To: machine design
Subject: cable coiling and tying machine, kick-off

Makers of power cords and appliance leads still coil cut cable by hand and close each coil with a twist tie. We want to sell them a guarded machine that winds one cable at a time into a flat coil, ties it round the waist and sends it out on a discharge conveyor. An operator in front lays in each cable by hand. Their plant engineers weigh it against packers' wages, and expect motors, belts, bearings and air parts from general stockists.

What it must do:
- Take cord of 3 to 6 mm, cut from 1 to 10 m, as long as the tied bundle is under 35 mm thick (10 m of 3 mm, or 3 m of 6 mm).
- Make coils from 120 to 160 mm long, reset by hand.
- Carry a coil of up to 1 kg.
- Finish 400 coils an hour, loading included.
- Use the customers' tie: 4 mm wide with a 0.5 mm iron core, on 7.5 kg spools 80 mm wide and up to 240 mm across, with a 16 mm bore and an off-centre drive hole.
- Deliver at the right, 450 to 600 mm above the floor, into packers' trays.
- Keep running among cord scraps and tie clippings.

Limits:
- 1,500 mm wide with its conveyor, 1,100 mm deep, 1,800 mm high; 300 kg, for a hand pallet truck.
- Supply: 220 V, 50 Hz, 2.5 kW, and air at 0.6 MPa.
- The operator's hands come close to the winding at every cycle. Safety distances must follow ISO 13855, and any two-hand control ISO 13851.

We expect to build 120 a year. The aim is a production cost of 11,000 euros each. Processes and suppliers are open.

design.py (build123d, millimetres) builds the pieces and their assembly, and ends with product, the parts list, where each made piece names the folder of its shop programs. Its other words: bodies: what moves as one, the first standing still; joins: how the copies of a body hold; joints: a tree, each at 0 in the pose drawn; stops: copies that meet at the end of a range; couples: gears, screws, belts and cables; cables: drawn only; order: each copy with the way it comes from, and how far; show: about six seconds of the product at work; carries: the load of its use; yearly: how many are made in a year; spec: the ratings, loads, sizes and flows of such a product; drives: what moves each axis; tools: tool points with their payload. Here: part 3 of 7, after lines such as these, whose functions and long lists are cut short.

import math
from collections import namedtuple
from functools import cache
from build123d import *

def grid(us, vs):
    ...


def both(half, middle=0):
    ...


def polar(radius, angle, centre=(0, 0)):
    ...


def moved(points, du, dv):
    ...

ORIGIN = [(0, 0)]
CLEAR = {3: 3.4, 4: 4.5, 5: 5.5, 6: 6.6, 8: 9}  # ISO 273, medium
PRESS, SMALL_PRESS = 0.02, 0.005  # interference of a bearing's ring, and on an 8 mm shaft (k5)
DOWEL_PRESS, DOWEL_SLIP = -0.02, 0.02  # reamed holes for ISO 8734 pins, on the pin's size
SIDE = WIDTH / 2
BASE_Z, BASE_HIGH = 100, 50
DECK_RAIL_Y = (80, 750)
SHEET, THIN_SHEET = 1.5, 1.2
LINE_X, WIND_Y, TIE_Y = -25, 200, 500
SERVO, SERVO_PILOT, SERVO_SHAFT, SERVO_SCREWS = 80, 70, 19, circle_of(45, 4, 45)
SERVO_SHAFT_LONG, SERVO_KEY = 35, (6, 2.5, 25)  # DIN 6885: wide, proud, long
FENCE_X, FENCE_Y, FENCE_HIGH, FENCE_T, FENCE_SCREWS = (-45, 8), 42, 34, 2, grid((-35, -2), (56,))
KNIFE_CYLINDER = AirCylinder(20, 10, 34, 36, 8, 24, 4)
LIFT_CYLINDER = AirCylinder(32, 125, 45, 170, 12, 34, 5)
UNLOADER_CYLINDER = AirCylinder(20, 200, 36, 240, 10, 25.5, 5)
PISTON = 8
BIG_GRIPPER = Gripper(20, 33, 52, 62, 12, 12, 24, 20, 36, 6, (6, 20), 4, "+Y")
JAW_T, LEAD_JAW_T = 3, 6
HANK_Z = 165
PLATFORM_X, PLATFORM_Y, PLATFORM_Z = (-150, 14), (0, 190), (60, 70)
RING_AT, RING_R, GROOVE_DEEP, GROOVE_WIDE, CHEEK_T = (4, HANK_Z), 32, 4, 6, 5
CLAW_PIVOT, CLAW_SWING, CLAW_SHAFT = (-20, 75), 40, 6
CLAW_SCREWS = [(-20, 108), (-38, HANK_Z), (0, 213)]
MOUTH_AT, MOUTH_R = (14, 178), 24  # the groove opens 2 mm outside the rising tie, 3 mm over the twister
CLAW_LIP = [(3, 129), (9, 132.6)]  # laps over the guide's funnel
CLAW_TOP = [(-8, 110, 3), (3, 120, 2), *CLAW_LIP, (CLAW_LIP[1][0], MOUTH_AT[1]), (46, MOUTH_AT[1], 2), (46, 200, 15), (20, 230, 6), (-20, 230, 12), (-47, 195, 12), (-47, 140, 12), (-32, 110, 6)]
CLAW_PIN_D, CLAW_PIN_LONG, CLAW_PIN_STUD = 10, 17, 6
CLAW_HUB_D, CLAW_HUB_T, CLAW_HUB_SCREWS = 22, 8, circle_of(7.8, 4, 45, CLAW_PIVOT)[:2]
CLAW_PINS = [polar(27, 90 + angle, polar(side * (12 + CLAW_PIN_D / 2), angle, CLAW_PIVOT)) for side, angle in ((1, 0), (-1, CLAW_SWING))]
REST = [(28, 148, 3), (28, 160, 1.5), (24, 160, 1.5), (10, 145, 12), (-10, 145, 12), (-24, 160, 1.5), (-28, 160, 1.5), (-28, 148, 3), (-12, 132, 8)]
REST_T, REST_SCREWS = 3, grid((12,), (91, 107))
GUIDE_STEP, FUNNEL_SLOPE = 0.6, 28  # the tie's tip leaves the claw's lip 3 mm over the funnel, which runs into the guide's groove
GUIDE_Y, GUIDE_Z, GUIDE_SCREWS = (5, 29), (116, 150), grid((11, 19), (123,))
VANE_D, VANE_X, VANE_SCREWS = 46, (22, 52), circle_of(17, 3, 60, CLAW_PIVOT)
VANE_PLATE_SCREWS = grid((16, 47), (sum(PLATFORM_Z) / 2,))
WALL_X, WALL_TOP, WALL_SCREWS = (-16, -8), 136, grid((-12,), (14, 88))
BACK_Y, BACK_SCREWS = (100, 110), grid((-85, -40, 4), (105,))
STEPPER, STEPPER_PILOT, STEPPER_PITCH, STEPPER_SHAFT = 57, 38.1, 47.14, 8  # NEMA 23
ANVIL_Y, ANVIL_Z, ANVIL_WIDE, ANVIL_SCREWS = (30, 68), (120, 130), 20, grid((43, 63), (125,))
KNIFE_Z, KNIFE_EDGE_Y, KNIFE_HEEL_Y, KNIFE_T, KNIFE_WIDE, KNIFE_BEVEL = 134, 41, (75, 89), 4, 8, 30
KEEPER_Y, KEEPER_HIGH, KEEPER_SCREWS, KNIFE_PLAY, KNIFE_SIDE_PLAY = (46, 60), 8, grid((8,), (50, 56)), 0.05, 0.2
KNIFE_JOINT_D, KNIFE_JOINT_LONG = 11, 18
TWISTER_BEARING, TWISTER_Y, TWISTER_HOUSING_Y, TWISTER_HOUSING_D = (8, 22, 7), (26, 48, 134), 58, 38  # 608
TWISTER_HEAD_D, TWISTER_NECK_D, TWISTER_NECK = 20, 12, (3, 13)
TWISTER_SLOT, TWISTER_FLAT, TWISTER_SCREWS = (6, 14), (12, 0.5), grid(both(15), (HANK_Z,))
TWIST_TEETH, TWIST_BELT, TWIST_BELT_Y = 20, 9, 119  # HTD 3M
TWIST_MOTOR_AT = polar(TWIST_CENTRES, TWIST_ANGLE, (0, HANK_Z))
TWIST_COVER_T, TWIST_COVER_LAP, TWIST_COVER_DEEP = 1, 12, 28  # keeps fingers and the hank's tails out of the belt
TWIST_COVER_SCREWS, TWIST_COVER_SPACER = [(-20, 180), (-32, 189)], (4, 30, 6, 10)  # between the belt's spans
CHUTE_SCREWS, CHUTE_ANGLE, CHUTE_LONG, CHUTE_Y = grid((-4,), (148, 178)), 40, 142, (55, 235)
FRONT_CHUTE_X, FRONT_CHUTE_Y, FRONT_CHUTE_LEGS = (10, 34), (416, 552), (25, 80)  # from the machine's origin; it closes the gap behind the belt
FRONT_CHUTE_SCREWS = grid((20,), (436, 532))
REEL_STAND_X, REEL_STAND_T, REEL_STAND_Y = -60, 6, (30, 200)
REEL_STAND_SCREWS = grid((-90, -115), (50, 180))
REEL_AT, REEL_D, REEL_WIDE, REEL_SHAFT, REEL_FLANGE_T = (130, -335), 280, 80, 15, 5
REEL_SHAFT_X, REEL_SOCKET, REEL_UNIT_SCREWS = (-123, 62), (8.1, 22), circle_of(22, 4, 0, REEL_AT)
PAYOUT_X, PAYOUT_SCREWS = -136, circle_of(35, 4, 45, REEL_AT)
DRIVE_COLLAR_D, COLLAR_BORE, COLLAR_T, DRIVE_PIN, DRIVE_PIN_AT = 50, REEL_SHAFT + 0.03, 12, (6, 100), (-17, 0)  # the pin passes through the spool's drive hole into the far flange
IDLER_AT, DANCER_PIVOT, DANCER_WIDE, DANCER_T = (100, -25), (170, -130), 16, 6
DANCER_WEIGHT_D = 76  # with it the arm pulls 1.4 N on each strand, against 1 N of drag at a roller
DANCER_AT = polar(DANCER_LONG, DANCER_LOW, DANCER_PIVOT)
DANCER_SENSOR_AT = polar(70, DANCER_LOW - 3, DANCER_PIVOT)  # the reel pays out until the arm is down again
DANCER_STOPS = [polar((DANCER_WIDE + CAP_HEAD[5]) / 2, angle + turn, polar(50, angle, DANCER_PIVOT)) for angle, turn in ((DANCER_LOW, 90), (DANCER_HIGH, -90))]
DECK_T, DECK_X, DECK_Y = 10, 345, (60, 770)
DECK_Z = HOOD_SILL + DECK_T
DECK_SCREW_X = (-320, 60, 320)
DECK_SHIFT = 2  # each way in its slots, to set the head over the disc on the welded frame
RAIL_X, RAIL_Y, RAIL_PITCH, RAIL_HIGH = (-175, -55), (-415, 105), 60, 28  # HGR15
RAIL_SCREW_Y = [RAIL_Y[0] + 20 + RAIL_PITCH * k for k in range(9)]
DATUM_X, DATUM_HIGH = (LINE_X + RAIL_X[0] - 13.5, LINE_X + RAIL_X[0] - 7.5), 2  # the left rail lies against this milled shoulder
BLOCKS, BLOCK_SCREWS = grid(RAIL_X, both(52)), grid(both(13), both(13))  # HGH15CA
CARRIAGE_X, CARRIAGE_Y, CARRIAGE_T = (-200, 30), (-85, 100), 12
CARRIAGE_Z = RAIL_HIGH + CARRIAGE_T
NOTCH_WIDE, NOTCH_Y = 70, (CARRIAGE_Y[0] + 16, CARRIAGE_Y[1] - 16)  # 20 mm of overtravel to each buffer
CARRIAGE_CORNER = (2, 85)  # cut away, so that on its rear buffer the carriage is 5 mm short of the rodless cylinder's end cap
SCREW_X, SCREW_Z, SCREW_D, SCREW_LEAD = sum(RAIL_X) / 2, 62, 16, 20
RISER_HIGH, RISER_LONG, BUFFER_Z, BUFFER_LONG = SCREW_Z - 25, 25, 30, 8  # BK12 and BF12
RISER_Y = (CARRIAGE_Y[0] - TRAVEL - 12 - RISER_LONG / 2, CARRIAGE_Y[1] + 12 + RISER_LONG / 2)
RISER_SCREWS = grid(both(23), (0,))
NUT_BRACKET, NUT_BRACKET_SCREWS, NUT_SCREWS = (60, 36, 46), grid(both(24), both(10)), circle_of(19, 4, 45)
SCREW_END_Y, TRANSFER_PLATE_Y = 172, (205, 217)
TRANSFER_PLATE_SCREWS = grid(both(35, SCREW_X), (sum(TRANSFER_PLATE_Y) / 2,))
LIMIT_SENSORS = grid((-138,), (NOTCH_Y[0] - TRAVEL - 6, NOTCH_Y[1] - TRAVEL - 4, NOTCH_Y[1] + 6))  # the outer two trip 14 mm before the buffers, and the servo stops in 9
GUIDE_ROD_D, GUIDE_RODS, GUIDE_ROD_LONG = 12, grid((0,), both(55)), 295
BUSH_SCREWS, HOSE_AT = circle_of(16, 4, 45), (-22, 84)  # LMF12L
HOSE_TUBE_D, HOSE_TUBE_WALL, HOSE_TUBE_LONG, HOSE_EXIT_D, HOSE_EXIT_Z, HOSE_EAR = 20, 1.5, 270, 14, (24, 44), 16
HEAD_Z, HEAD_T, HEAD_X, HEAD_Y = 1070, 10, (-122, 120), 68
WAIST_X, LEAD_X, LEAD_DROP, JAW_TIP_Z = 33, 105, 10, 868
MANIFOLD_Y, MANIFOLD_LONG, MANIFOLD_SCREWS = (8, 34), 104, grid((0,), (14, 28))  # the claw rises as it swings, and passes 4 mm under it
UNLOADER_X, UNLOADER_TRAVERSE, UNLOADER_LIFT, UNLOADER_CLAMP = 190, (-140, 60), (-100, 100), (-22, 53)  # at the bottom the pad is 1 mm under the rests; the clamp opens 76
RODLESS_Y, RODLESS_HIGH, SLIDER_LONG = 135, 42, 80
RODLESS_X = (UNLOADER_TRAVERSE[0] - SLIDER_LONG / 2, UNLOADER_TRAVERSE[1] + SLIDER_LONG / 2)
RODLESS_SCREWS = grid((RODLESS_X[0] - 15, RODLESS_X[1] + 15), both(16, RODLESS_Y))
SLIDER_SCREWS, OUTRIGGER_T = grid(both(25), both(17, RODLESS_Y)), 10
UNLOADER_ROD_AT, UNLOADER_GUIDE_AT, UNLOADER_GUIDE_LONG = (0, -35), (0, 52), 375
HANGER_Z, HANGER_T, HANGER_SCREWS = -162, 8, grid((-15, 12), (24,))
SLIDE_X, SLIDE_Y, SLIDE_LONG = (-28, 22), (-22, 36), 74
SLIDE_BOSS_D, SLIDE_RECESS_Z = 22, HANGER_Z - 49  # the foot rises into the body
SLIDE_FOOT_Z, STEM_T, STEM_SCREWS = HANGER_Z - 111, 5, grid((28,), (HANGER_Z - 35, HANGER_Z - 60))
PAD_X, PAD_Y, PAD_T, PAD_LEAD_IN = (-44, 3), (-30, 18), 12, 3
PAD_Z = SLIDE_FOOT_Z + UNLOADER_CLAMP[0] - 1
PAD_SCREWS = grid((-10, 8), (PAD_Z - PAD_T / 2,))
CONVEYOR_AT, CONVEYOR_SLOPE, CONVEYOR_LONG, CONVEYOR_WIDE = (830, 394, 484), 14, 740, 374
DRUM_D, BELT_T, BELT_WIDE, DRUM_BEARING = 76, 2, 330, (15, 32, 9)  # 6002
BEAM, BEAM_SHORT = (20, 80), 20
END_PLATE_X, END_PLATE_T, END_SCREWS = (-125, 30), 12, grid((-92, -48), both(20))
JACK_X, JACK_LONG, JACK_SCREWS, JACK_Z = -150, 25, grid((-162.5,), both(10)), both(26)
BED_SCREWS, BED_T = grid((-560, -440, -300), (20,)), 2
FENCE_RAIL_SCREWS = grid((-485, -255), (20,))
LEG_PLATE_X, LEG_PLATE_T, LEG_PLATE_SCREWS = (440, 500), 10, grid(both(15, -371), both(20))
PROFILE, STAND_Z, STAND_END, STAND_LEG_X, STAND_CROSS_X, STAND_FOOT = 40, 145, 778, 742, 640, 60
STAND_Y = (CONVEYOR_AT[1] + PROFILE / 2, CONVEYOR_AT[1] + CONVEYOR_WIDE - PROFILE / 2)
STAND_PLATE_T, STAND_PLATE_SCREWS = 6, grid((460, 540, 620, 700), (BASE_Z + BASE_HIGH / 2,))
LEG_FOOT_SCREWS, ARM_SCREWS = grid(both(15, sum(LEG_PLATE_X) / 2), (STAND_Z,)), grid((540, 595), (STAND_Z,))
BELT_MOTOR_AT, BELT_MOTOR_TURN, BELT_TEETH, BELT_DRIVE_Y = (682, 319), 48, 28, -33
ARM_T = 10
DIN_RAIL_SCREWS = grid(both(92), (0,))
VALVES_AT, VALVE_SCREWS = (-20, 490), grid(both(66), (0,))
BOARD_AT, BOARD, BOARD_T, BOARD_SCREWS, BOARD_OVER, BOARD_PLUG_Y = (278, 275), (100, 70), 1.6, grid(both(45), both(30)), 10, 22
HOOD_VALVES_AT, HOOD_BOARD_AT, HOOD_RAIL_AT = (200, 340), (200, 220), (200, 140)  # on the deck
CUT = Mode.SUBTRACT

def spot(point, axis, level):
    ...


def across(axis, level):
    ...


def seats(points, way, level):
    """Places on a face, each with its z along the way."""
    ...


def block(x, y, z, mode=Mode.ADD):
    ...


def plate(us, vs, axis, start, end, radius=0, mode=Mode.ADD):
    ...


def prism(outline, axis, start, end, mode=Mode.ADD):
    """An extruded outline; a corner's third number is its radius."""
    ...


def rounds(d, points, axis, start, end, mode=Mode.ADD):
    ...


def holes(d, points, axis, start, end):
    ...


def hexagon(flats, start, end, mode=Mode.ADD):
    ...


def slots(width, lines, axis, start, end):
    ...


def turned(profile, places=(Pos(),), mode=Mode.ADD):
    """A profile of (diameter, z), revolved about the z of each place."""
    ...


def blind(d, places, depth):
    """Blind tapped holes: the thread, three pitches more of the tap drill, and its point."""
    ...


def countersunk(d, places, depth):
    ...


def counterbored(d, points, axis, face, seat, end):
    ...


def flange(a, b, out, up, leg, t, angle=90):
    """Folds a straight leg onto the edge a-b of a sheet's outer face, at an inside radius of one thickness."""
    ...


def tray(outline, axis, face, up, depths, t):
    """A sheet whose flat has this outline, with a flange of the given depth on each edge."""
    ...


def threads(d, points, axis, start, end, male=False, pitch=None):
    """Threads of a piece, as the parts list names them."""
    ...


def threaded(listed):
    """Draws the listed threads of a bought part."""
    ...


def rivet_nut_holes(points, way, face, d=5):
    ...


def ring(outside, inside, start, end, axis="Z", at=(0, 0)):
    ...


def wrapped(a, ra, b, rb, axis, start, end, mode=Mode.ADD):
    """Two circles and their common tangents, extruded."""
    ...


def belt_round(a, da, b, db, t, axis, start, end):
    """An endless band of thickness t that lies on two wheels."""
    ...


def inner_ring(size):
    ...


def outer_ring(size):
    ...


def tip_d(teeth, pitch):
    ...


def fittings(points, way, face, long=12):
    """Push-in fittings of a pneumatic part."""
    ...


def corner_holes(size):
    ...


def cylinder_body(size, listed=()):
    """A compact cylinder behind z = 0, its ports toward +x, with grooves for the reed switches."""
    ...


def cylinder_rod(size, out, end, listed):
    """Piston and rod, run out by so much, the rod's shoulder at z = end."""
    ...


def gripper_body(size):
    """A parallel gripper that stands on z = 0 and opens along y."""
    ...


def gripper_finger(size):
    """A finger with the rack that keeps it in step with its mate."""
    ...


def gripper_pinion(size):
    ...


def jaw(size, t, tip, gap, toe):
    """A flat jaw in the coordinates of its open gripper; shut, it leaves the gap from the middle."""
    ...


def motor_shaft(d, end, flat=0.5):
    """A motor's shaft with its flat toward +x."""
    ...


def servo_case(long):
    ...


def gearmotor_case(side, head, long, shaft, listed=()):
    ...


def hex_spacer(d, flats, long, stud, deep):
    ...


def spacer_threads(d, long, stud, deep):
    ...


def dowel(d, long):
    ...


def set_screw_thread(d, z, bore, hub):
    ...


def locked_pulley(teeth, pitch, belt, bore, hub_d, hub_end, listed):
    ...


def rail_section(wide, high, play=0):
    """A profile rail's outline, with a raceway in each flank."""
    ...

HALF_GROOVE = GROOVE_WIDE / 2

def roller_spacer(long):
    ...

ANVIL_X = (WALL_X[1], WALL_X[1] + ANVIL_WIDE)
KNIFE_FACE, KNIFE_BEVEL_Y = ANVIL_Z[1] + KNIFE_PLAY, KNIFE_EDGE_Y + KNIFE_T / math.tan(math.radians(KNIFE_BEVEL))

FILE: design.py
@cache
def make_knife():
    """The bevel presses the edge down onto the anvil."""
    back, (heel, end) = KNIFE_FACE + KNIFE_T, KNIFE_HEEL_Y
    with BuildPart() as piece:
        prism([(KNIFE_EDGE_Y, KNIFE_FACE), (end, KNIFE_FACE), (end, KNIFE_FACE + 8), (heel, KNIFE_FACE + 8), (heel - 4, back, 3),
               (KNIFE_BEVEL_Y, back)], "X", *both(KNIFE_WIDE / 2))
        blind(4, seats([(0, KNIFE_Z)], "+Y", end), 9)
    return piece.part


@cache
def make_knife_keeper():
    """Screwed on the anvil, it guides the knife and holds it within 0.1 of the shearing face."""
    top = ANVIL_Z[1] + KEEPER_HIGH
    with BuildPart() as piece:
        block((ANVIL_X[0] + 0.5, ANVIL_X[1]), KEEPER_Y, (ANVIL_Z[1], top))
        block(both(KNIFE_WIDE / 2 + KNIFE_SIDE_PLAY), KEEPER_Y, (ANVIL_Z[1], KNIFE_FACE + KNIFE_T + KNIFE_PLAY), CUT)
        holes(CLEAR[3], KEEPER_SCREWS, "Z", ANVIL_Z[1], top)
    return piece.part


KNIFE_JOINT_THREADS = spacer_threads(4, KNIFE_JOINT_LONG, 8, 10)


@cache
def make_knife_joint():
    with BuildPart() as piece:
        hexagon(7, 0, 4)
        rounds(KNIFE_JOINT_D, ORIGIN, "Z", 4, KNIFE_JOINT_LONG)
        threaded(KNIFE_JOINT_THREADS)
    return piece.part


KNIFE_ROD_END = BACK_Y[1] - KNIFE_HEEL_Y[1] - KNIFE_JOINT_LONG
KNIFE_ROD_THREAD = threads(4, ORIGIN, "Z", KNIFE_ROD_END, KNIFE_ROD_END + 8, male=True)


@cache
def make_knife_cylinder():
    with BuildPart() as piece:
        add(cylinder_body(KNIFE_CYLINDER))
        holes(CLEAR[KNIFE_CYLINDER.screw], corner_holes(KNIFE_CYLINDER), "Z", 0, -KNIFE_CYLINDER.length)
    return piece.part


@cache
def make_knife_piston():
    return cylinder_rod(KNIFE_CYLINDER, 0, KNIFE_ROD_END, KNIFE_ROD_THREAD)


def track_plate(outline, radius, t, screws, hole, mouth=False):
    """One layer of the claw or the guide: the tie runs on the core, between the cheeks."""
    prism(outline, "X", -t / 2, t / 2)
    if mouth:
        wrapped(RING_AT, radius, MOUTH_AT, radius - RING_R + MOUTH_R, "X", -t / 2, t / 2, CUT)
    else:
        holes(2 * radius, [RING_AT], "X", -t / 2, t / 2)
    holes(hole, screws, "X", -t / 2, t / 2)


FUNNEL_END = polar(RING_R + GUIDE_STEP, FUNNEL_SLOPE - 90, RING_AT)
FUNNEL = [(y, FUNNEL_END[1] - (FUNNEL_END[0] - y) * math.tan(math.radians(FUNNEL_SLOPE))) for y in (CLAW_LIP[1][0] + 2, GUIDE_Y[0])]
GUIDE_OUTLINE = [(GUIDE_Y[0], GUIDE_Z[0], 1), (GUIDE_Y[1], GUIDE_Z[0], 1), (GUIDE_Y[1], GUIDE_Z[1]), (FUNNEL[0][0], GUIDE_Z[1]), *FUNNEL]


@cache
def make_guide_core():
    with BuildPart() as piece:
        track_plate([*GUIDE_OUTLINE[:3], (FUNNEL_END[0], GUIDE_Z[1]), FUNNEL_END, FUNNEL[1]], RING_R + GUIDE_STEP, GROOVE_WIDE, GUIDE_SCREWS, CLEAR[4])
    return piece.part


@cache
def make_guide_cheek():
    with BuildPart() as piece:
        track_plate(GUIDE_OUTLINE, RING_R - GROOVE_DEEP, CHEEK_T, GUIDE_SCREWS, CLEAR[4])
    return piece.part


@cache
def make_claw_core():
    y, z = CLAW_PIVOT
    with BuildPart() as piece:
        track_plate([(y - 12, z - 12, 8), (y + 12, z - 12, 8), *CLAW_TOP], RING_R, GROOVE_WIDE, CLAW_SCREWS, CLEAR[4], mouth=True)
        holes(CLAW_SHAFT + 0.02, [CLAW_PIVOT], "X", *both(HALF_GROOVE))
        holes(3, [(0, y)], "Z", z - 12, z)
        holes(CLEAR[3], CLAW_HUB_SCREWS, "X", *both(HALF_GROOVE))
    return piece.part


CLAW_HUB_X = (HALF_GROOVE, HALF_GROOVE + CLAW_HUB_T)
CLAW_CLAMP_SCREW, CLAW_CLAMP_SEAT = [(sum(CLAW_HUB_X) / 2, CLAW_PIVOT[1] - 7)], CLAW_PIVOT[0] - 3
CLAW_HUB_THREADS = threads(3, CLAW_HUB_SCREWS, "X", *CLAW_HUB_X) + threads(3, CLAW_CLAMP_SCREW, "Y", CLAW_PIVOT[0] + 0.5, CLAW_PIVOT[0] + 10)


@cache
def make_claw_hub():
    y, z = CLAW_PIVOT
    with BuildPart() as piece:
        add(ring(CLAW_HUB_D, CLAW_SHAFT, *CLAW_HUB_X, "X", CLAW_PIVOT))
        block(CLAW_HUB_X, both(0.5, y), (z, z - CLAW_HUB_D), CUT)
        counterbored(3, CLAW_CLAMP_SCREW, "Y", y - CLAW_HUB_D, CLAW_CLAMP_SEAT, y)
        threaded(CLAW_HUB_THREADS)
    return piece.part


def claw_cheek(hole):
    with BuildPart() as piece:
        track_plate([(CLAW_PIVOT[0] - 12, 96, 3), (CLAW_PIVOT[0] + 12, 96, 3), *CLAW_TOP], RING_R - GROOVE_DEEP, CHEEK_T, CLAW_SCREWS, hole, mouth=True)
    return piece.part


@cache
def make_claw_cheek():
    return claw_cheek(CLEAR[4])


@cache
def make_tapped_claw_cheek():
    return claw_cheek(4)


@cache
def make_vane_plate():
    """Its horn is the hank's right rest."""
    span = (PLATFORM_X[1], VANE_X[0])
    with BuildPart() as piece:
        prism([(-60, 50, 8), (54, 50, 3), (54, 76, 3), (12, 98, 8), (12, 132, 8), *REST, (-12, 110, 8), (-60, 100, 8)], "X", *span)
        holes(CLAW_PIN_STUD, CLAW_PINS, "X", *span)
        holes(14, [CLAW_PIVOT], "X", *span)
        holes(CLEAR[4], VANE_SCREWS, "X", *span)
        holes(CLEAR[5], VANE_PLATE_SCREWS, "X", *span)
    return piece.part


@cache
def make_hank_rest():
    span = (WALL_X[0] - REST_T, WALL_X[0])
    with BuildPart() as piece:
        prism([(4, 84, 2), (20, 84, 2), (20, 113, 2), (6, 118, 3), (6, 132, 3), *REST, (-12, 110, 8)], "X", *span)
        holes(CLEAR[4], REST_SCREWS, "X", *span)
    return piece.part


CLAW_PIN_THREAD = threads(CLAW_PIN_STUD, ORIGIN, "Z", 0, -7, male=True)


@cache
def make_claw_stop():
    with BuildPart() as piece:
        rounds(CLAW_PIN_D, ORIGIN, "Z", 0, CLAW_PIN_LONG)
        hexagon(3, CLAW_PIN_LONG, CLAW_PIN_LONG - 3, CUT)
        threaded(CLAW_PIN_THREAD)
    return piece.part


VANE_THREADS = threads(4, VANE_SCREWS, "X", VANE_X[0], VANE_X[0] + 10)


@cache
def make_claw_actuator():
    with BuildPart() as piece:
        rounds(VANE_D, [CLAW_PIVOT], "X", *VANE_X)
        fillet(piece.edges().group_by(Axis.X)[-1], 5)
        rounds(13.94, [CLAW_PIVOT], "X", VANE_X[0], VANE_X[0] - 4)
        holes(CLAW_SHAFT + 0.1, [CLAW_PIVOT], "X", VANE_X[0] - 4, VANE_X[0] + 20.1)
        fittings(grid(both(8, CLAW_PIVOT[0]), CLAW_PIVOT[1:]), "+X", VANE_X[1])
        threaded(VANE_THREADS)
    return piece.part


@cache
def make_claw_shaft():
    return motor_shaft(CLAW_SHAFT, VANE_X[0] + 6)


@cache
def make_twister_housing():
    """Along z from its front face."""
    long, seat, wide, d = BACK_Y[0] - TWISTER_HOUSING_Y, TWISTER_BEARING[1] - PRESS / 2, TWISTER_BEARING[2], TWISTER_HOUSING_D
    with BuildPart() as piece:
        turned([(seat + 0.6, 0), (d - 2, 0), (d, 1), (d, long), (seat + 0.6, long), (seat, long - 0.3), (seat, long - wide - 0.2), (18, long - wide - 0.2), (18, wide), (seat, wide), (seat, 0.3)])
        blind(4, seats(moved(TWISTER_SCREWS, 0, -HANK_Z), "+Z", long), 8)
    return piece.part


@cache
def make_twister():
    """Along z from its nose. Both ends of the tie pass through the slot; in the first turn the neck winds in both legs over their own ends,
    76 mm in all, which draws the loop tight; the nose hooks them, and the other turns twist them."""
    head, shoulder, end = (y - TWISTER_Y[0] for y in (TWISTER_Y[1], TWISTER_HOUSING_Y, TWISTER_Y[2]))
    d, big, (front, back) = TWISTER_BEARING[0] + SMALL_PRESS, TWISTER_HEAD_D, TWISTER_NECK
    with BuildPart() as piece:
        turned([(0, 0), (big - 3, 0), (big, 1.5), (big, front), (TWISTER_NECK_D, front), (TWISTER_NECK_D, back), (big, back), (big, head), (12, head), (12, shoulder), (d, shoulder), (d, end - 0.5), (d - 1, end), (0, end)])
        block(both(TWISTER_SLOT[0] / 2), both(11), (0, TWISTER_SLOT[1]), CUT)
        block((d / 2 - TWISTER_FLAT[1], d), both(d), (end - TWISTER_FLAT[0], end), CUT)
    return piece.part


TWISTER_SPACER_D = (12, 8.2)


@cache
def make_twister_spacer():
    """Between the rear bearing and the pulley: it takes the tie's pull."""
    return ring(*TWISTER_SPACER_D, 0, TWIST_BELT_Y - TWIST_BELT / 2 - 1.5 - BACK_Y[0])


@cache
def make_twister_inner_ring():
    return inner_ring(TWISTER_BEARING)


@cache
def make_twister_outer_ring():
    return outer_ring(TWISTER_BEARING)


TWIST_PULLEY_THREAD = set_screw_thread(3, 10, STEPPER_SHAFT, 16)


@cache
def make_twist_pulley():
    return locked_pulley(TWIST_TEETH, 3, TWIST_BELT, STEPPER_SHAFT, 16, 14, TWIST_PULLEY_THREAD)


@cache
def make_twist_belt():
    d = tip_d(TWIST_TEETH, 3)
    return belt_round((0, HANK_Z), d, TWIST_MOTOR_AT, d, 1.2, "Y", *both(TWIST_BELT / 2, TWIST_BELT_Y))


TWIST_COVER_Y = BACK_Y[1] + TWIST_COVER_SPACER[1] + TWIST_COVER_T


@cache
def make_twist_cover():
    """Its lower edge is left flat, over the knife cylinder."""
    lap = TWIST_COVER_LAP
    (left, shoulder), (low, high) = (both(lap, middle) for middle in TWIST_MOTOR_AT)
    with BuildPart() as piece:
        tray([(-lap, HANK_Z - lap), (lap, HANK_Z - lap), (lap, HANK_Z + lap), (shoulder, high), (left, high), (left, low)], "Y", TWIST_COVER_Y, "-Y", [0] + 5 * [TWIST_COVER_DEEP], TWIST_COVER_T)
        holes(CLEAR[4], TWIST_COVER_SCREWS, "Y", TWIST_COVER_Y - TWIST_COVER_T, TWIST_COVER_Y)
    return piece.part


@cache
def make_twist_cover_spacer():
    return hex_spacer(4, 7, *TWIST_COVER_SPACER[1:])


@cache
def make_chute():
    x, z, (y0, y1) = PLATFORM_X[1], PLATFORM_Z[1] + SHEET, both(25, sum(y for _, y in CHUTE_SCREWS) / 2)
    slope = Plane((x, 0, z - 2 * SHEET), x_dir=spot(polar(1, -CHUTE_ANGLE), "Y", 0), z_dir=spot(polar(1, 90 - CHUTE_ANGLE), "Y", 0))
    with BuildPart() as piece:
        block((-14, x), (y0, y1), (z - SHEET, z))
        flange((x, y0, z), (x, y1, z), "+X", "-Z", 20, SHEET, CHUTE_ANGLE)
        with BuildSketch(slope.offset(SHEET)):
            with Locations((15, CHUTE_Y[0])):
                RectangleRounded(CHUTE_LONG - 15, CHUTE_Y[1] - CHUTE_Y[0], 4, align=Align.MIN)
        extrude(amount=SHEET)
        holes(CLEAR[4], CHUTE_SCREWS, "Z", z - SHEET, z)
    return piece.part


@cache
def make_front_chute():
    """It stands on the table's edge, and slopes onto the belt in line with the chute."""
    (x0, x1), (y0, y1), (rise, run), bend = FRONT_CHUTE_X, FRONT_CHUTE_Y, FRONT_CHUTE_LEGS, 2 * SHEET
    with BuildPart() as piece:
        block((x0, x1 - SHEET), (y0, y1), (0, SHEET))
        flange((x1 - SHEET, y0, 0), (x1 - SHEET, y1, 0), "+X", "+Z", rise, SHEET)
        flange((x1, y0, bend + rise), (x1, y1, bend + rise), "+Z", "+X", run, SHEET, 90 + CHUTE_ANGLE)
        holes(CLEAR[4], FRONT_CHUTE_SCREWS, "Z", 0, SHEET)
    return piece.part


# ======== Reel stand

STAND_BACK_X = REEL_STAND_X - REEL_STAND_T
DANCER_X = (REEL_STAND_X + 0.5, REEL_STAND_X + 0.5 + DANCER_T)
IDLER_SPACER, DANCER_SPACER = 54, 49


@cache
def make_reel_stand():
    t, (y0, y1), span = REEL_STAND_T, REEL_STAND_Y, (STAND_BACK_X, REEL_STAND_X)
    with BuildPart() as piece:
        prism([(y0, -2 * t), (y0, -200, 20), (REEL_AT[0] - 45, REEL_AT[1] - 45, 15), (REEL_AT[0] + 45, REEL_AT[1] - 45, 15), (y1, -200, 20), (y1, -2 * t)], "X", *span)
        flange((REEL_STAND_X, y0, -2 * t), (REEL_STAND_X, y1, -2 * t), "+Z", "-X", 56, t)
        holes(6, REEL_STAND_SCREWS, "Z", -t, 0)
        holes(22, [REEL_AT], "X", *span)
        holes(4, REEL_UNIT_SCREWS + PAYOUT_SCREWS, "X", *span)
        holes(5, DANCER_STOPS, "X", *span)
        holes(6, [IDLER_AT, DANCER_PIVOT], "X", *span)
        holes(8, [DANCER_SENSOR_AT], "X", *span)
    return piece.part


@cache
def make_reel_bearing_unit():
    with BuildPart() as piece:
        turned([(21, 0), (54, 0), (54, 6), (35, 6), (35, 40), (21, 40)])
        holes(CLEAR[4], moved(REEL_UNIT_SCREWS, -REEL_AT[0], -REEL_AT[1]), "Z", 0, 6)
    return piece.part


@cache
def make_reel_inner_rings():
    return ring(20.4, REEL_SHAFT - PRESS, 0, 40)


@cache
def make_reel_shaft():
    """Along z from the end that takes the payout motor's shaft."""
    long, (bore, deep) = REEL_SHAFT_X[1] - REEL_SHAFT_X[0], REEL_SOCKET
    with BuildPart() as piece:
        turned([(bore, 0), (REEL_SHAFT - 1, 0), (REEL_SHAFT, 0.5), (REEL_SHAFT, long - 1), (REEL_SHAFT - 2, long), (0, long), (0, deep + 0.3 * bore), (bore, deep)])
        holes(4, [(0, 9)], "X", 0, REEL_SHAFT)
    return piece.part


@cache
def make_reel_flange():
    with BuildPart() as piece:
        add(ring(REEL_D, REEL_SHAFT + 0.4, 0, REEL_FLANGE_T))
        holes(DRIVE_PIN[0] + 0.3, [DRIVE_PIN_AT], "Z", 0, REEL_FLANGE_T)
    return piece.part

@cache
def make_tie_spool():
    with BuildPart() as piece:
        add(ring(REEL_D - 70, REEL_SHAFT + 1, *both(REEL_WIDE / 2)))
        holes(DRIVE_PIN[0] + 1.5, [DRIVE_PIN_AT], "Z", *both(REEL_WIDE / 2))
    return piece.part


@cache
def make_drive_collar():
    with BuildPart() as piece:
        add(ring(DRIVE_COLLAR_D, COLLAR_BORE, 0, COLLAR_T))
        holes(DRIVE_PIN[0] + DOWEL_PRESS, [DRIVE_PIN_AT], "Z", 0, COLLAR_T)
        holes(5, [(0, COLLAR_T / 2)], "X", 0, DRIVE_COLLAR_D / 2)
    return piece.part


@cache
def make_drive_pin():
    return dowel(*DRIVE_PIN)


COLLAR_THREAD = set_screw_thread(5, COLLAR_T / 2, REEL_SHAFT, 30)


@cache
def make_reel_collar():
    with BuildPart() as piece:
        add(ring(30, REEL_SHAFT + 0.02, 0, COLLAR_T))
        threaded(COLLAR_THREAD)
    return piece.part


@cache
def make_payout_motor():
    with BuildPart() as piece:
        add(gearmotor_case(60, 40, 115, 8))
        holes(CLEAR[4], moved(PAYOUT_SCREWS, -REEL_AT[0], -REEL_AT[1]), "Z", 0, -40)
    return piece.part


@cache
def make_payout_rotor():
    return motor_shaft(8, 32)


PAYOUT_SPACER = (4, STAND_BACK_X - PAYOUT_X, 5, 14)


@cache
def make_payout_spacer():
    return hex_spacer(4, 8, *PAYOUT_SPACER[1:])


@cache
def make_dancer_arm():
    with BuildPart() as piece:
        with BuildSketch(across("X", DANCER_X[0])):
            SlotCenterPoint((Vector(DANCER_AT) + Vector(DANCER_PIVOT)) / 2, DANCER_AT, DANCER_WIDE)
        extrude(amount=DANCER_T)
        rounds(DANCER_WEIGHT_D, [DANCER_AT], "X", *DANCER_X)
        holes(8.1, [DANCER_PIVOT], "X", *DANCER_X)
        holes(6, [DANCER_AT], "X", *DANCER_X)
    return piece.part


PIVOT_THREAD = threads(6, ORIGIN, "Z", 0, -9, male=True)


@cache
def make_dancer_pivot():
    with BuildPart() as piece:
        turned([(0, 0), (8, 0), (8, DANCER_T + 1), (13, DANCER_T + 1), (13, DANCER_T + 6.5), (0, DANCER_T + 6.5)])
        hexagon(4, DANCER_T + 6.5, DANCER_T + 3, CUT)
        threaded(PIVOT_THREAD)
    return piece.part


@cache
def make_idler_spacer():
    return roller_spacer(IDLER_SPACER)


@cache
def make_dancer_spacer():
    return roller_spacer(DANCER_SPACER)


# ======== Hood deck and transfer

RAIL_SCREWS = grid(RAIL_X, RAIL_SCREW_Y)
SUPPORT_SCREWS = [p for y in RISER_Y for p in moved(RISER_SCREWS, SCREW_X, y)]
CARRIAGE_SCREWS = [p for at in BLOCKS for p in moved(BLOCK_SCREWS, *at)]
GUIDE_BUSH_SCREWS = [p for at in GUIDE_RODS for p in moved(BUSH_SCREWS, *at)]
DECK_SCREWS = grid(DECK_SCREW_X, DECK_RAIL_Y)


@cache
def make_deck():
    """Its milled face is z = 0. It is shimmed level on its rails, and shifted until the lead jaws pass the cord rest by 0.5 mm, before its screws are drawn tight."""
    span = (0, -DECK_T)
    with BuildPart() as piece:
        plate(both(DECK_X), DECK_Y, "Z", *span, 10)
        block(DATUM_X, DECK_Y, (0, DATUM_HIGH))
        plate((LINE_X - 36, LINE_X + 11), (WIND_Y - 85, TIE_Y + 120), "Z", *span, 10, CUT)
        plate((UNLOADER_X + UNLOADER_TRAVERSE[0] - 53, UNLOADER_X + UNLOADER_TRAVERSE[1] + 40), (TIE_Y - 50, TIE_Y + 85), "Z", *span, 10, CUT)
        slots(CLEAR[5], [moved(grid(both(DECK_SHIFT), (0,)), *at) for at in DECK_SCREWS], "Z", *span)
        holes(3, moved(BOARD_SCREWS, *HOOD_BOARD_AT), "Z", *span)
        holes(4, moved(RAIL_SCREWS, LINE_X, TIE_Y) + moved(VALVE_SCREWS, *HOOD_VALVES_AT) + moved(DIN_RAIL_SCREWS, *HOOD_RAIL_AT), "Z", *span)
        holes(5, moved(RODLESS_SCREWS, UNLOADER_X, TIE_Y), "Z", *span)
        holes(6, moved(SUPPORT_SCREWS, LINE_X, TIE_Y), "Z", *span)
        holes(CLEAR[6], moved(TRANSFER_PLATE_SCREWS, LINE_X, TIE_Y), "Z", *span)
        holes(8, moved(LIMIT_SENSORS, LINE_X, TIE_Y), "Z", *span)
    return piece.part


@cache
def make_transfer_rail():
    with BuildPart() as piece:
        prism(rail_section(15, 15), "Y", *RAIL_Y)
        holes(7.5, grid((0,), RAIL_SCREW_Y), "Z", 15, 10)
        holes(CLEAR[4], grid((0,), RAIL_SCREW_Y), "Z", 0, 15)
    return piece.part


BLOCK_THREADS = threads(4, BLOCK_SCREWS, "Z", RAIL_HIGH, RAIL_HIGH - 5)


@cache
def make_transfer_rail_block():
    with BuildPart() as piece:
        block(both(17), both(20), (4.3, RAIL_HIGH))
        block(both(16.5), both(30.7), (4.3, RAIL_HIGH - 1))
        prism(rail_section(15, 15, 0.05), "Y", -31, 31, CUT)
        threaded(BLOCK_THREADS)
    return piece.part


@cache
def make_carriage():
    span = (RAIL_HIGH, CARRIAGE_Z)
    with BuildPart() as piece:
        plate(CARRIAGE_X, CARRIAGE_Y, "Z", *span, 5)
        for edge in NOTCH_Y:
            plate(both(NOTCH_WIDE / 2, SCREW_X), (edge, 2 * edge), "Z", *span, 4.5, CUT)
        plate((CARRIAGE_CORNER[0], 2 * CARRIAGE_X[1]), (CARRIAGE_CORNER[1], 2 * CARRIAGE_Y[1]), "Z", *span, 4.5, CUT)
        holes(CLEAR[4], CARRIAGE_SCREWS, "Z", *span)
        holes(CLEAR[5], corner_holes(LIFT_CYLINDER), "Z", *span)
        holes(5, moved(NUT_BRACKET_SCREWS, SCREW_X, 0), "Z", *span)
        holes(4, GUIDE_BUSH_SCREWS, "Z", *span)
        holes(14, ORIGIN + GUIDE_RODS, "Z", *span)
        holes(HOSE_TUBE_D + 3, [HOSE_AT], "Z", *span)
    return piece.part


@cache
def make_nut_bracket():
    """About the ball screw's axis."""
    (wide, long, high), foot = NUT_BRACKET, CARRIAGE_Z - SCREW_Z
    with BuildPart() as piece:
        plate(both(wide / 2), (foot, foot + high), "Y", *both(long / 2))
        holes(28.1, ORIGIN, "Y", *both(long / 2))
        holes(CLEAR[5], NUT_BRACKET_SCREWS, "Z", foot, foot + high)
        blind(5, seats(NUT_SCREWS, "-Y", -long / 2), 12)
    return piece.part


@cache
def make_ball_nut():
    face = -NUT_BRACKET[1] / 2
    with BuildPart() as piece:
        rounds(48, ORIGIN, "Y", face - 10, face)
        block(both(24), (face - 10, face), both(20), Mode.INTERSECT)
        rounds(28, ORIGIN, "Y", face, face + 45)
        holes(SCREW_D + 0.1, ORIGIN, "Y", face - 10, face + 45)
        holes(CLEAR[5], NUT_SCREWS, "Y", face - 10, face)
    return piece.part


@cache
def make_ball_screw():
    """Along z, with the ends that the two supports take."""
    first, last = RISER_Y[0] + 6, RISER_Y[1] - RISER_LONG / 2
    with BuildPart() as piece:
        turned([(0, first - 12), (10, first - 12), (10, first), (SCREW_D, first), (SCREW_D, last), (12, last), (12, SCREW_END_Y - 15), (10, SCREW_END_Y - 15), (10, SCREW_END_Y), (0, SCREW_END_Y)])
    return piece.part


@cache
def make_riser():
    with BuildPart() as piece:
        plate(both(30), both(RISER_LONG / 2), "Z", 0, RISER_HIGH, 1)
        holes(CLEAR[6], RISER_SCREWS, "Z", 0, RISER_HIGH)
        blind(4, seats([(0, BUFFER_Z)], "+Y", RISER_LONG / 2), 9)
    return piece.part


def support(long, bore):
    with BuildPart() as piece:
        prism([(-30, -25), (30, -25), (30, 8), (17, 8), (17, 18), (-17, 18), (-17, 8), (-30, 8)], "Y", *both(long / 2))
        holes(bore, ORIGIN, "Y", *both(long / 2))
        holes(CLEAR[6], RISER_SCREWS, "Z", -25, 8)
    return piece.part


@cache
def make_fixed_support():
    return support(RISER_LONG, 19.6)


@cache
def make_fixed_support_rings():
    with BuildPart() as piece:
        rounds(19, ORIGIN, "Y", *both(RISER_LONG / 2 + 0.5, 0.5))
        plate(both(9.5), both(9.5), "Y", RISER_LONG / 2 + 1, RISER_LONG / 2 + 15, 2)
        holes(11.99, ORIGIN, "Y", -RISER_LONG, 2 * RISER_LONG)
    return piece.part


@cache
def make_floating_support():
    return support(20, 16.6)


@cache
def make_floating_support_ring():
    return ring(16, 10, -2, 6, "Y")


BUFFER_THREAD = threads(4, ORIGIN, "Z", 0, -8, male=True)


@cache
def make_buffer():
    with BuildPart() as piece:
        turned([(0, 0), (13, 0), (13, BUFFER_LONG - 1), (11, BUFFER_LONG), (0, BUFFER_LONG)])
        threaded(BUFFER_THREAD)
    return piece.part


COUPLING_SCREWS = [(13, -8), (14, 19)]
COUPLING_THREADS = threads(4, COUPLING_SCREWS, "X", -0.5, -16)


@cache
def make_coupling():
    """Along z from the screw's end: two slit hubs and the bellows between."""
    bellows = [(34 - 6 * (k % 2), 2 * k - 2) for k in range(7)]
    with BuildPart() as piece:
        turned([(10, -14), (40, -14), (40, -2), *bellows, (40, 10), (40, 28), (SERVO_SHAFT, 28), (SERVO_SHAFT, 1), (10, 1)])
        for z in ((-14, -2), (10, 28)):
            block(both(0.5), (0, 20), z, CUT)
        counterbored(4, COUPLING_SCREWS, "X", 20, 5, 0)
        threaded(COUPLING_THREADS)
    return piece.part


@cache
def make_transfer_motor_plate():
    with BuildPart() as piece:
        prism([(SCREW_X - 48, 0), (SCREW_X + 48, 0), (SCREW_X + 48, SCREW_Z + 44, 6), (SCREW_X - 48, SCREW_Z + 44, 6)], "Y", *TRANSFER_PLATE_Y)
        holes(SERVO_PILOT + 0.1, [(SCREW_X, SCREW_Z)], "Y", *TRANSFER_PLATE_Y)
        holes(6, moved(SERVO_SCREWS, SCREW_X, SCREW_Z), "Y", *TRANSFER_PLATE_Y)
        blind(6, seats(TRANSFER_PLATE_SCREWS, "-Z", 0), 12)
    return piece.part


@cache
def make_transfer_servo():
    return servo_case(123)


@cache
def make_transfer_rotor():
    with BuildPart() as piece:
        turned([(0, -20), (SERVO_SHAFT, -20), (SERVO_SHAFT, SERVO_SHAFT_LONG - 1), (SERVO_SHAFT - 2, SERVO_SHAFT_LONG), (0, SERVO_SHAFT_LONG)])
    return piece.part


def foot_threads(size):
    return threads(size.screw, corner_holes(size), "Z", 0, -12)


LIFT_ROD_END = DECK_Z + CARRIAGE_Z - HEAD_Z - HEAD_T
LIFT_ROD_THREAD = threads(6, ORIGIN, "Z", LIFT_ROD_END, LIFT_ROD_END - 14)
GUIDE_ROD_THREAD = threads(6, ORIGIN, "Z", 0, 14)


@cache
def make_lift_cylinder():
    return cylinder_body(LIFT_CYLINDER, foot_threads(LIFT_CYLINDER))


@cache
def make_lift_piston():
    return cylinder_rod(LIFT_CYLINDER, LIFT_CYLINDER.stroke, LIFT_ROD_END, LIFT_ROD_THREAD)


@cache
def make_ball_bushing():
    bore = GUIDE_ROD_D + 0.04
    with BuildPart() as piece:
        turned([(bore, 0), (42, 0), (42, 6), (21, 6), (21, 57), (bore, 57)])
        holes(CLEAR[4], BUSH_SCREWS, "Z", 0, 6)
    return piece.part


def guide_rod(long):
    with BuildPart() as piece:
        turned([(0, 0), (GUIDE_ROD_D, 0), (GUIDE_ROD_D, long - 1), (GUIDE_ROD_D - 2, long), (0, long)])
        threaded(GUIDE_ROD_THREAD)
    return piece.part


@cache
def make_guide_rod():
    return guide_rod(GUIDE_ROD_LONG)


# ======== Head

WAIST_SCREWS = grid(both(WAIST_X), both(BIG_GRIPPER.mount / 2))
LEAD_SCREWS = grid((LEAD_X,), both(BIG_GRIPPER.mount / 2))
MANIFOLD_THREADS, MANIFOLD_PORTS = threads(4, MANIFOLD_SCREWS, "Z", 0, -10), grid(both(5.5), (-25, -45, -65))


@cache
def make_gripper_bar():
    with BuildPart() as piece:
        (left, right), (near, far), back = HEAD_X, both(HOSE_EAR, HOSE_AT[0]), HOSE_AT[1] + HOSE_EAR
        prism([(left, -HEAD_Y, 3), (right, -HEAD_Y, 3), (right, HEAD_Y, 3), (far, HEAD_Y, 7), (far, back, 8), (near, back, 8), (near, HEAD_Y, 7), (left, HEAD_Y, 3)], "Z", 0, HEAD_T)
        holes(HOSE_TUBE_D + 0.2, [HOSE_AT], "Z", 0, HEAD_T)
        holes(4, [(HOSE_AT[0], HEAD_T / 2)], "Y", HOSE_AT[1], back)
        for x in ((-108, -58), (56, 86)):
            plate(x, both(48), "Z", 0, HEAD_T, 8, CUT)  # the hoses drop through
        holes(CLEAR[6], ORIGIN + GUIDE_RODS + WAIST_SCREWS + LEAD_SCREWS, "Z", 0, HEAD_T)
        counterbored(4, MANIFOLD_SCREWS, "Z", HEAD_T, HEAD_T - 4.5, 0)
    return piece.part


@cache
def make_hose_tube():
    """It carries the grippers' hoses up through the carriage, to where their loop has room."""
    with BuildPart() as piece:
        add(ring(HOSE_TUBE_D, HOSE_TUBE_D - 2 * HOSE_TUBE_WALL, 0, HOSE_TUBE_LONG))
        slots(HOSE_EXIT_D, [grid((0,), HOSE_EXIT_Z)], "X", *both(HOSE_TUBE_D))
    return piece.part


@cache
def make_gripper_spacer():
    with BuildPart() as piece:
        plate((LEAD_X - 28, LEAD_X + 14), both(28), "Z", 0, -LEAD_DROP, 2)
        holes(CLEAR[6], LEAD_SCREWS, "Z", 0, -LEAD_DROP)
    return piece.part


def make_gripper():
    return gripper_body(BIG_GRIPPER)


def make_gripper_finger():
    return gripper_finger(BIG_GRIPPER)


def make_gripper_pinion():
    return gripper_pinion(BIG_GRIPPER)


@cache
def make_waist_jaw():
    return jaw(BIG_GRIPPER, JAW_T, HEAD_Z - JAW_TIP_Z, 7, 3)


@cache
def make_lead_jaw():
    return jaw(BIG_GRIPPER, LEAD_JAW_T, HEAD_Z - LEAD_DROP - JAW_TIP_Z, 1, 0)


@cache
def make_air_manifold():
    with BuildPart() as piece:
        plate(both(11), MANIFOLD_Y, "Z", 0, -MANIFOLD_LONG, 1)
        block(both(11), (MANIFOLD_Y[0], MANIFOLD_Y[0] + 2), (-48, -52), CUT)
        fittings(MANIFOLD_PORTS, "+Y", MANIFOLD_Y[1], 8)
        threaded(MANIFOLD_THREADS)
    return piece.part


# ======== Unloader

OUTRIGGER_Z = RODLESS_HIGH + OUTRIGGER_T
SLIDER_THREADS = threads(5, SLIDER_SCREWS, "Z", RODLESS_HIGH, RODLESS_HIGH - 9)
UNLOADER_ROD_END = OUTRIGGER_Z - HANGER_Z - HANGER_T
UNLOADER_ROD_THREAD = threads(6, ORIGIN, "Z", UNLOADER_ROD_END, UNLOADER_ROD_END - 14)
SLIDE_THREADS = threads(5, HANGER_SCREWS, "Z", HANGER_Z, HANGER_Z - 10) + threads(4, STEM_SCREWS, "X", SLIDE_X[0], SLIDE_X[0] + 10)
STEM_X = (SLIDE_X[0] - STEM_T, SLIDE_X[0])
SLIDE_ROD_AT, SLIDE_CHAMBER = (-12, 0), (SLIDE_RECESS_Z + 7 + PISTON + UNLOADER_CLAMP[1] - UNLOADER_CLAMP[0], SLIDE_RECESS_Z + 7)


@cache
def make_rodless_cylinder():
    with BuildPart() as piece:
        prism([(RODLESS_Y + y, z) for y, z in rail_section(40, 28)], "X", *RODLESS_X)
        for end, side in zip(RODLESS_X, (-1, 1)):
            block((end, end + 30 * side), both(25, RODLESS_Y), (0, 33))
        holes(CLEAR[5], RODLESS_SCREWS, "Z", 0, 33)
        fittings(grid((RODLESS_X[0] - 15, RODLESS_X[1] + 15), (16,)), "+Y", RODLESS_Y + 25)
    return piece.part


@cache
def make_rodless_slider():
    with BuildPart() as piece:
        block(both(SLIDER_LONG / 2), both(27, RODLESS_Y), (10, RODLESS_HIGH))
        prism([(RODLESS_Y + y, z) for y, z in rail_section(40, 28, 0.05)], "X", *both(SLIDER_LONG / 2), CUT)
        threaded(SLIDER_THREADS)
    return piece.part


@cache
def make_outrigger():
    span = (RODLESS_HIGH, OUTRIGGER_Z)
    with BuildPart() as piece:
        plate(both(35), (UNLOADER_ROD_AT[1] - 24, RODLESS_Y + 27), "Z", *span, 5)
        holes(CLEAR[5], SLIDER_SCREWS + moved(corner_holes(UNLOADER_CYLINDER), *UNLOADER_ROD_AT), "Z", *span)
        holes(14, [UNLOADER_ROD_AT, UNLOADER_GUIDE_AT], "Z", *span)
        holes(4, moved(BUSH_SCREWS, *UNLOADER_GUIDE_AT), "Z", *span)
        holes(14, [(22, 10)], "Z", *span)  # for the clamp's hoses
    return piece.part


@cache
def make_unloader_cylinder():
    return cylinder_body(UNLOADER_CYLINDER, foot_threads(UNLOADER_CYLINDER))


@cache
def make_unloader_piston():
    return cylinder_rod(UNLOADER_CYLINDER, UNLOADER_LIFT[1], UNLOADER_ROD_END, UNLOADER_ROD_THREAD)


@cache
def make_unloader_guide_rod():
    return guide_rod(UNLOADER_GUIDE_LONG)


@cache
def make_hanger():
    span = (HANGER_Z, HANGER_Z + HANGER_T)
    with BuildPart() as piece:
        plate((SLIDE_X[0] + 1, 32), (UNLOADER_ROD_AT[1] - 10, UNLOADER_GUIDE_AT[1] + 10), "Z", *span, 2)
        holes(CLEAR[6], [UNLOADER_ROD_AT, UNLOADER_GUIDE_AT], "Z", *span)
        holes(CLEAR[5], HANGER_SCREWS, "Z", *span)
        holes(SLIDE_BOSS_D + 1, [SLIDE_ROD_AT], "Z", *span)
    return piece.part


@cache
def make_slide_body():
    end = HANGER_Z - SLIDE_LONG
    with BuildPart() as piece:
        plate(SLIDE_X, SLIDE_Y, "Z", HANGER_Z, end, 1)
        block((SLIDE_X[0] + 7, SLIDE_X[1] - 7), (SLIDE_Y[0], SLIDE_Y[0] + 1), (HANGER_Z - 6, end + 6), CUT)
        rounds(SLIDE_BOSS_D, [SLIDE_ROD_AT], "Z", HANGER_Z, SLIDE_CHAMBER[0] + 5)
        block((SLIDE_X[0], -2.5), both(18.5), (SLIDE_RECESS_Z, end), CUT)
        holes(16, [SLIDE_ROD_AT], "Z", *SLIDE_CHAMBER)
        holes(8.1, [SLIDE_ROD_AT], "Z", SLIDE_CHAMBER[1], end)
        fittings(grid((10,), (-8, 20)), "-Z", end, 9)
        threaded(SLIDE_THREADS)
    return piece.part


@cache
def make_slide_table():
    """Its foot is the clamp's upper jaw, with a lead-in and a relieved heel: a 40 mm hank tips 38 degrees before it meets it, and has slid off by then."""
    x, z, piston = SLIDE_X[0] - 0.05, SLIDE_FOOT_Z, SLIDE_CHAMBER[0] - UNLOADER_CLAMP[1] - PISTON / 2
    with BuildPart() as piece:
        prism([(x - 11, z + 4), (x - 7, z), (-18, z), (-3, z + 4, 2), (-3, z + 8), (x, z + 8), (x, z + 132), (x - 21, z + 132), (x - 16, z + 122), (x - 16, z + 50), (x - 11, z + 48)], "Y", -18, 18)
        rounds(8, [SLIDE_ROD_AT], "Z", z + 8, piston)
        rounds(15.9, [SLIDE_ROD_AT], "Z", *both(PISTON / 2, piston))
    return piece.part


@cache
def make_pad_stem():
    """It is cranked back, clear of the hank's end."""
    top, knee, low = STEM_SCREWS[0][1] + 8, STEM_SCREWS[1][1] - 7, PAD_Z - PAD_T
    with BuildPart() as piece:
        prism([(21, top, 2), (35, top, 2), (35, knee + 10, 5), (43, knee + 2, 5), (43, low, 5), (-16, low), (-16, PAD_Z), (29, PAD_Z, 2), (29, knee - 8, 5), (21, knee, 5)], "X", *STEM_X)
        holes(CLEAR[4], STEM_SCREWS, "X", *STEM_X)
        holes(4, PAD_SCREWS, "X", *STEM_X)
    return piece.part


@cache
def make_pad():
    span = (PAD_Z, PAD_Z - PAD_T)
    with BuildPart() as piece:
        plate(PAD_X, PAD_Y, "Z", *span, 3)
        prism([(PAD_X[0], PAD_Z), (PAD_X[0] + PAD_LEAD_IN, PAD_Z), (PAD_X[0], PAD_Z - PAD_LEAD_IN)], "Y", *PAD_Y, CUT)
        slots(STEM_T + 0.1, [grid((STEM_X[1] - STEM_T / 2 - 0.05,), (-17, PAD_Y[1] + 5))], "Z", *span)
        holes(CLEAR[4], PAD_SCREWS, "X", *PAD_X)
    return piece.part


# ======== Conveyor

CONVEYOR = Pos(CONVEYOR_AT) * Rot(0, CONVEYOR_SLOPE, 0)
BEAM_X = (BEAM_SHORT - CONVEYOR_LONG, -BEAM_SHORT)
TAIL_END_SCREWS = [(-CONVEYOR_LONG - x, z) for x, z in END_SCREWS]
ARM_Y = (CONVEYOR_AT[1] - ARM_T, CONVEYOR_AT[1])
DRIVE_AT = CONVEYOR_AT[::2]


def beam_section():
    """(y, z) of the conveyor's side profile, with a slot in each face."""
    wide, half = BEAM[0], BEAM[1] / 2
    slot = [(0, 3), (2, 3), (2, 5), (7, 5), (7, -5), (2, -5), (2, -3), (0, -3)]
    return [(0, half), *slot, (0, -half), (wide, -half), *((wide - y, z) for y, z in slot[::-1]), (wide, half)]


@cache
def make_conveyor_beam():
    with BuildPart() as piece:
        prism(beam_section(), "X", *BEAM_X)
        holes(6, END_SCREWS + TAIL_END_SCREWS + LEG_PLATE_SCREWS, "Y", 0, BEAM[0])
        holes(5, JACK_SCREWS + FENCE_RAIL_SCREWS, "Y", 0, BEAM[0])
        holes(CLEAR[5], BED_SCREWS, "Y", 0, BEAM[0])
    return piece.part


@cache
def make_conveyor_bed():
    (y0, y1), (x0, x1) = (BEAM[0] + 2 * BED_T, CONVEYOR_WIDE - BEAM[0] - 2 * BED_T), (45 - CONVEYOR_LONG, -45)
    with BuildPart() as piece:
        tray([(x0, y0), (x1, y0), (x1, y1), (x0, y1)], "Z", DRUM_D / 2 - 0.2, "-Z", [28, 0, 28, 0], BED_T)
        rivet_nut_holes(BED_SCREWS, "-Y", BEAM[0])
        rivet_nut_holes(BED_SCREWS, "+Y", CONVEYOR_WIDE - BEAM[0])
    return piece.part


@cache
def make_end_plate():
    """Its slots let the belt be tensioned and tracked."""
    with BuildPart() as piece:
        prism([(END_PLATE_X[0], -BEAM[1] / 2, 2), (END_PLATE_X[1], -BEAM[1] / 2, 25), (END_PLATE_X[1], BEAM[1] / 2, 25), (END_PLATE_X[0], BEAM[1] / 2, 2)], "Y", -END_PLATE_T, 0)
        holes(DRUM_BEARING[1] - PRESS, ORIGIN, "Y", 0, -DRUM_BEARING[2])
        holes(25, ORIGIN, "Y", -END_PLATE_T, 0)
        slots(CLEAR[6], [((END_SCREWS[0][0] - 8, z), (END_SCREWS[2][0] + 8, z)) for _, z in END_SCREWS[:2]], "Y", -END_PLATE_T, 0)
    return piece.part


@cache
def make_jack_block():
    x = (JACK_X - JACK_LONG, JACK_X)
    with BuildPart() as piece:
        plate(x, both(BEAM[1] / 2 - 4), "Y", -END_PLATE_T, 0, 1)
        holes(CLEAR[5], JACK_SCREWS, "Y", -END_PLATE_T, 0)
        holes(6, grid((-END_PLATE_T / 2,), JACK_Z), "X", *x)
    return piece.part


def drum(start):
    """A crowned roller along z, with its journals."""
    d, wide, face = DRUM_BEARING[0], CONVEYOR_WIDE, BEAM[0] + 1
    turned([(0, start), (d, start), (d, 0), (20, 0), (20, face), (DRUM_D - 1, face), (DRUM_D, face + 60), (DRUM_D, wide - face - 60), (DRUM_D - 1, wide - face),
            (20, wide - face), (20, wide), (d, wide), (d, wide + 11), (0, wide + 11)])


@cache
def make_drive_roller():
    with BuildPart() as piece:
        drum(BELT_DRIVE_Y - 10)
        block((DRUM_BEARING[0] / 2 - 1, 10), both(10), (BELT_DRIVE_Y - 10, -END_PLATE_T - 1), CUT)
    return piece.part


@cache
def make_tail_roller():
    with BuildPart() as piece:
        drum(-11)
    return piece.part


@cache
def make_drum_inner_ring():
    return inner_ring(DRUM_BEARING)


@cache
def make_drum_outer_ring():
    return outer_ring(DRUM_BEARING)


@cache
def make_conveyor_belt():
    return belt_round((0, 0), DRUM_D, (-CONVEYOR_LONG, 0), DRUM_D, BELT_T, "Y", *both(BELT_WIDE / 2, CONVEYOR_WIDE / 2))


@cache
def make_belt_fence():
    span, top = (CONVEYOR_WIDE, CONVEYOR_WIDE + FENCE_T), BEAM[1] / 2
    with BuildPart() as piece:
        prism([(-CONVEYOR_LONG, top + 2), (-605, top + 2), (-605, 30), (-510, 30), (-510, 10), (-460, 10), (-460, 30), (-280, 30), (-280, 10), (-230, 10), (-230, 30), (-190, 30), (-190, top + 2),
               (0, top + 2), (-25, top + 28, 20), (-CONVEYOR_LONG, top + 28, 5)], "Y", *span)
        holes(CLEAR[5], FENCE_RAIL_SCREWS, "Y", *span)
    return piece.part


def profile_section():
    """A 40 x 40 slotted profile, slot 8."""
    half = PROFILE / 2
    side = [(half, -half), (half, -4.1), (half - 4, -4.1), (half - 4, -10), (half - 6, -10), (half - 12, -4.1), (half - 12, 4.1), (half - 6, 10), (half - 4, 10), (half - 4, 4.1), (half, 4.1)]
    return [p for c, s in ((1, 0), (0, 1), (-1, 0), (0, -1)) for p in ((u * c - v * s, u * s + v * c) for u, v in side)]


PROFILE_BORE, PROFILE_THREAD = 6.8, 20


def profile(axis, span, tapped):
    prism(profile_section(), axis, *span)
    holes(PROFILE_BORE, ORIGIN, axis, *span)
    for end in tapped:
        holes(8, ORIGIN, axis, end, end + math.copysign(PROFILE_THREAD, sum(span) / 2 - end))


STAND_START = SIDE + STAND_PLATE_T


@cache
def make_stand_beam():
    with BuildPart() as piece:
        profile("X", (STAND_START, STAND_END), [STAND_START])
        holes(6, moved(LEG_FOOT_SCREWS + ARM_SCREWS, 0, -STAND_Z), "Y", *both(PROFILE / 2))
        holes(8.2, [(STAND_CROSS_X, 0)], "Y", *both(PROFILE / 2))
        holes(8.2, [(STAND_LEG_X, 0)], "Z", *both(PROFILE / 2))
    return piece.part


@cache
def make_stand_cross_beam():
    span = (STAND_Y[0] + PROFILE / 2, STAND_Y[1] - PROFILE / 2)
    with BuildPart() as piece:
        profile("Y", span, span)
    return piece.part


@cache
def make_stand_leg():
    span = (STAND_FOOT, STAND_Z - PROFILE / 2)
    with BuildPart() as piece:
        profile("Z", span, span)
    return piece.part


STAND_FOOT_THREAD = threads(8, ORIGIN, "Z", 24, STAND_FOOT + 16, male=True)


@cache
def make_stand_foot():
    with BuildPart() as piece:
        turned([(0, 0), (66, 0), (66, 4), (50, 11), (14, 18), (0, 18)])
        hexagon(13, 18, 24)
        threaded(STAND_FOOT_THREAD)
    return piece.part


@cache
def make_stand_plate():
    with BuildPart() as piece:
        plate((STAND_Y[0] - PROFILE / 2, STAND_Y[1] + PROFILE / 2), (BASE_Z + 8, STAND_Z + PROFILE / 2), "X", SIDE, STAND_START, 3)
        holes(CLEAR[6], STAND_PLATE_SCREWS, "X", SIDE, STAND_START)
        countersunk(8, seats(grid(STAND_Y, (STAND_Z,)), "-X", SIDE), STAND_PLATE_T)
    return piece.part


def on_conveyor(points):
    return [((at := (CONVEYOR * Pos(x, 0, z)).position).X, at.Z) for x, z in points]


@cache
def make_conveyor_leg():
    (x0, x1), top = LEG_PLATE_X, on_conveyor(LEG_PLATE_SCREWS)[1][1] + 10
    with BuildPart() as piece:
        prism([(x0, STAND_Z - PROFILE / 2, 3), (x1, STAND_Z - PROFILE / 2, 3), (x1, top - (x1 - x0) * math.tan(math.radians(CONVEYOR_SLOPE)) + 5, 3), (x0, top + 5, 3)], "Y", 0, LEG_PLATE_T)
        holes(CLEAR[6], LEG_FOOT_SCREWS + on_conveyor(LEG_PLATE_SCREWS), "Y", 0, LEG_PLATE_T)
    return piece.part
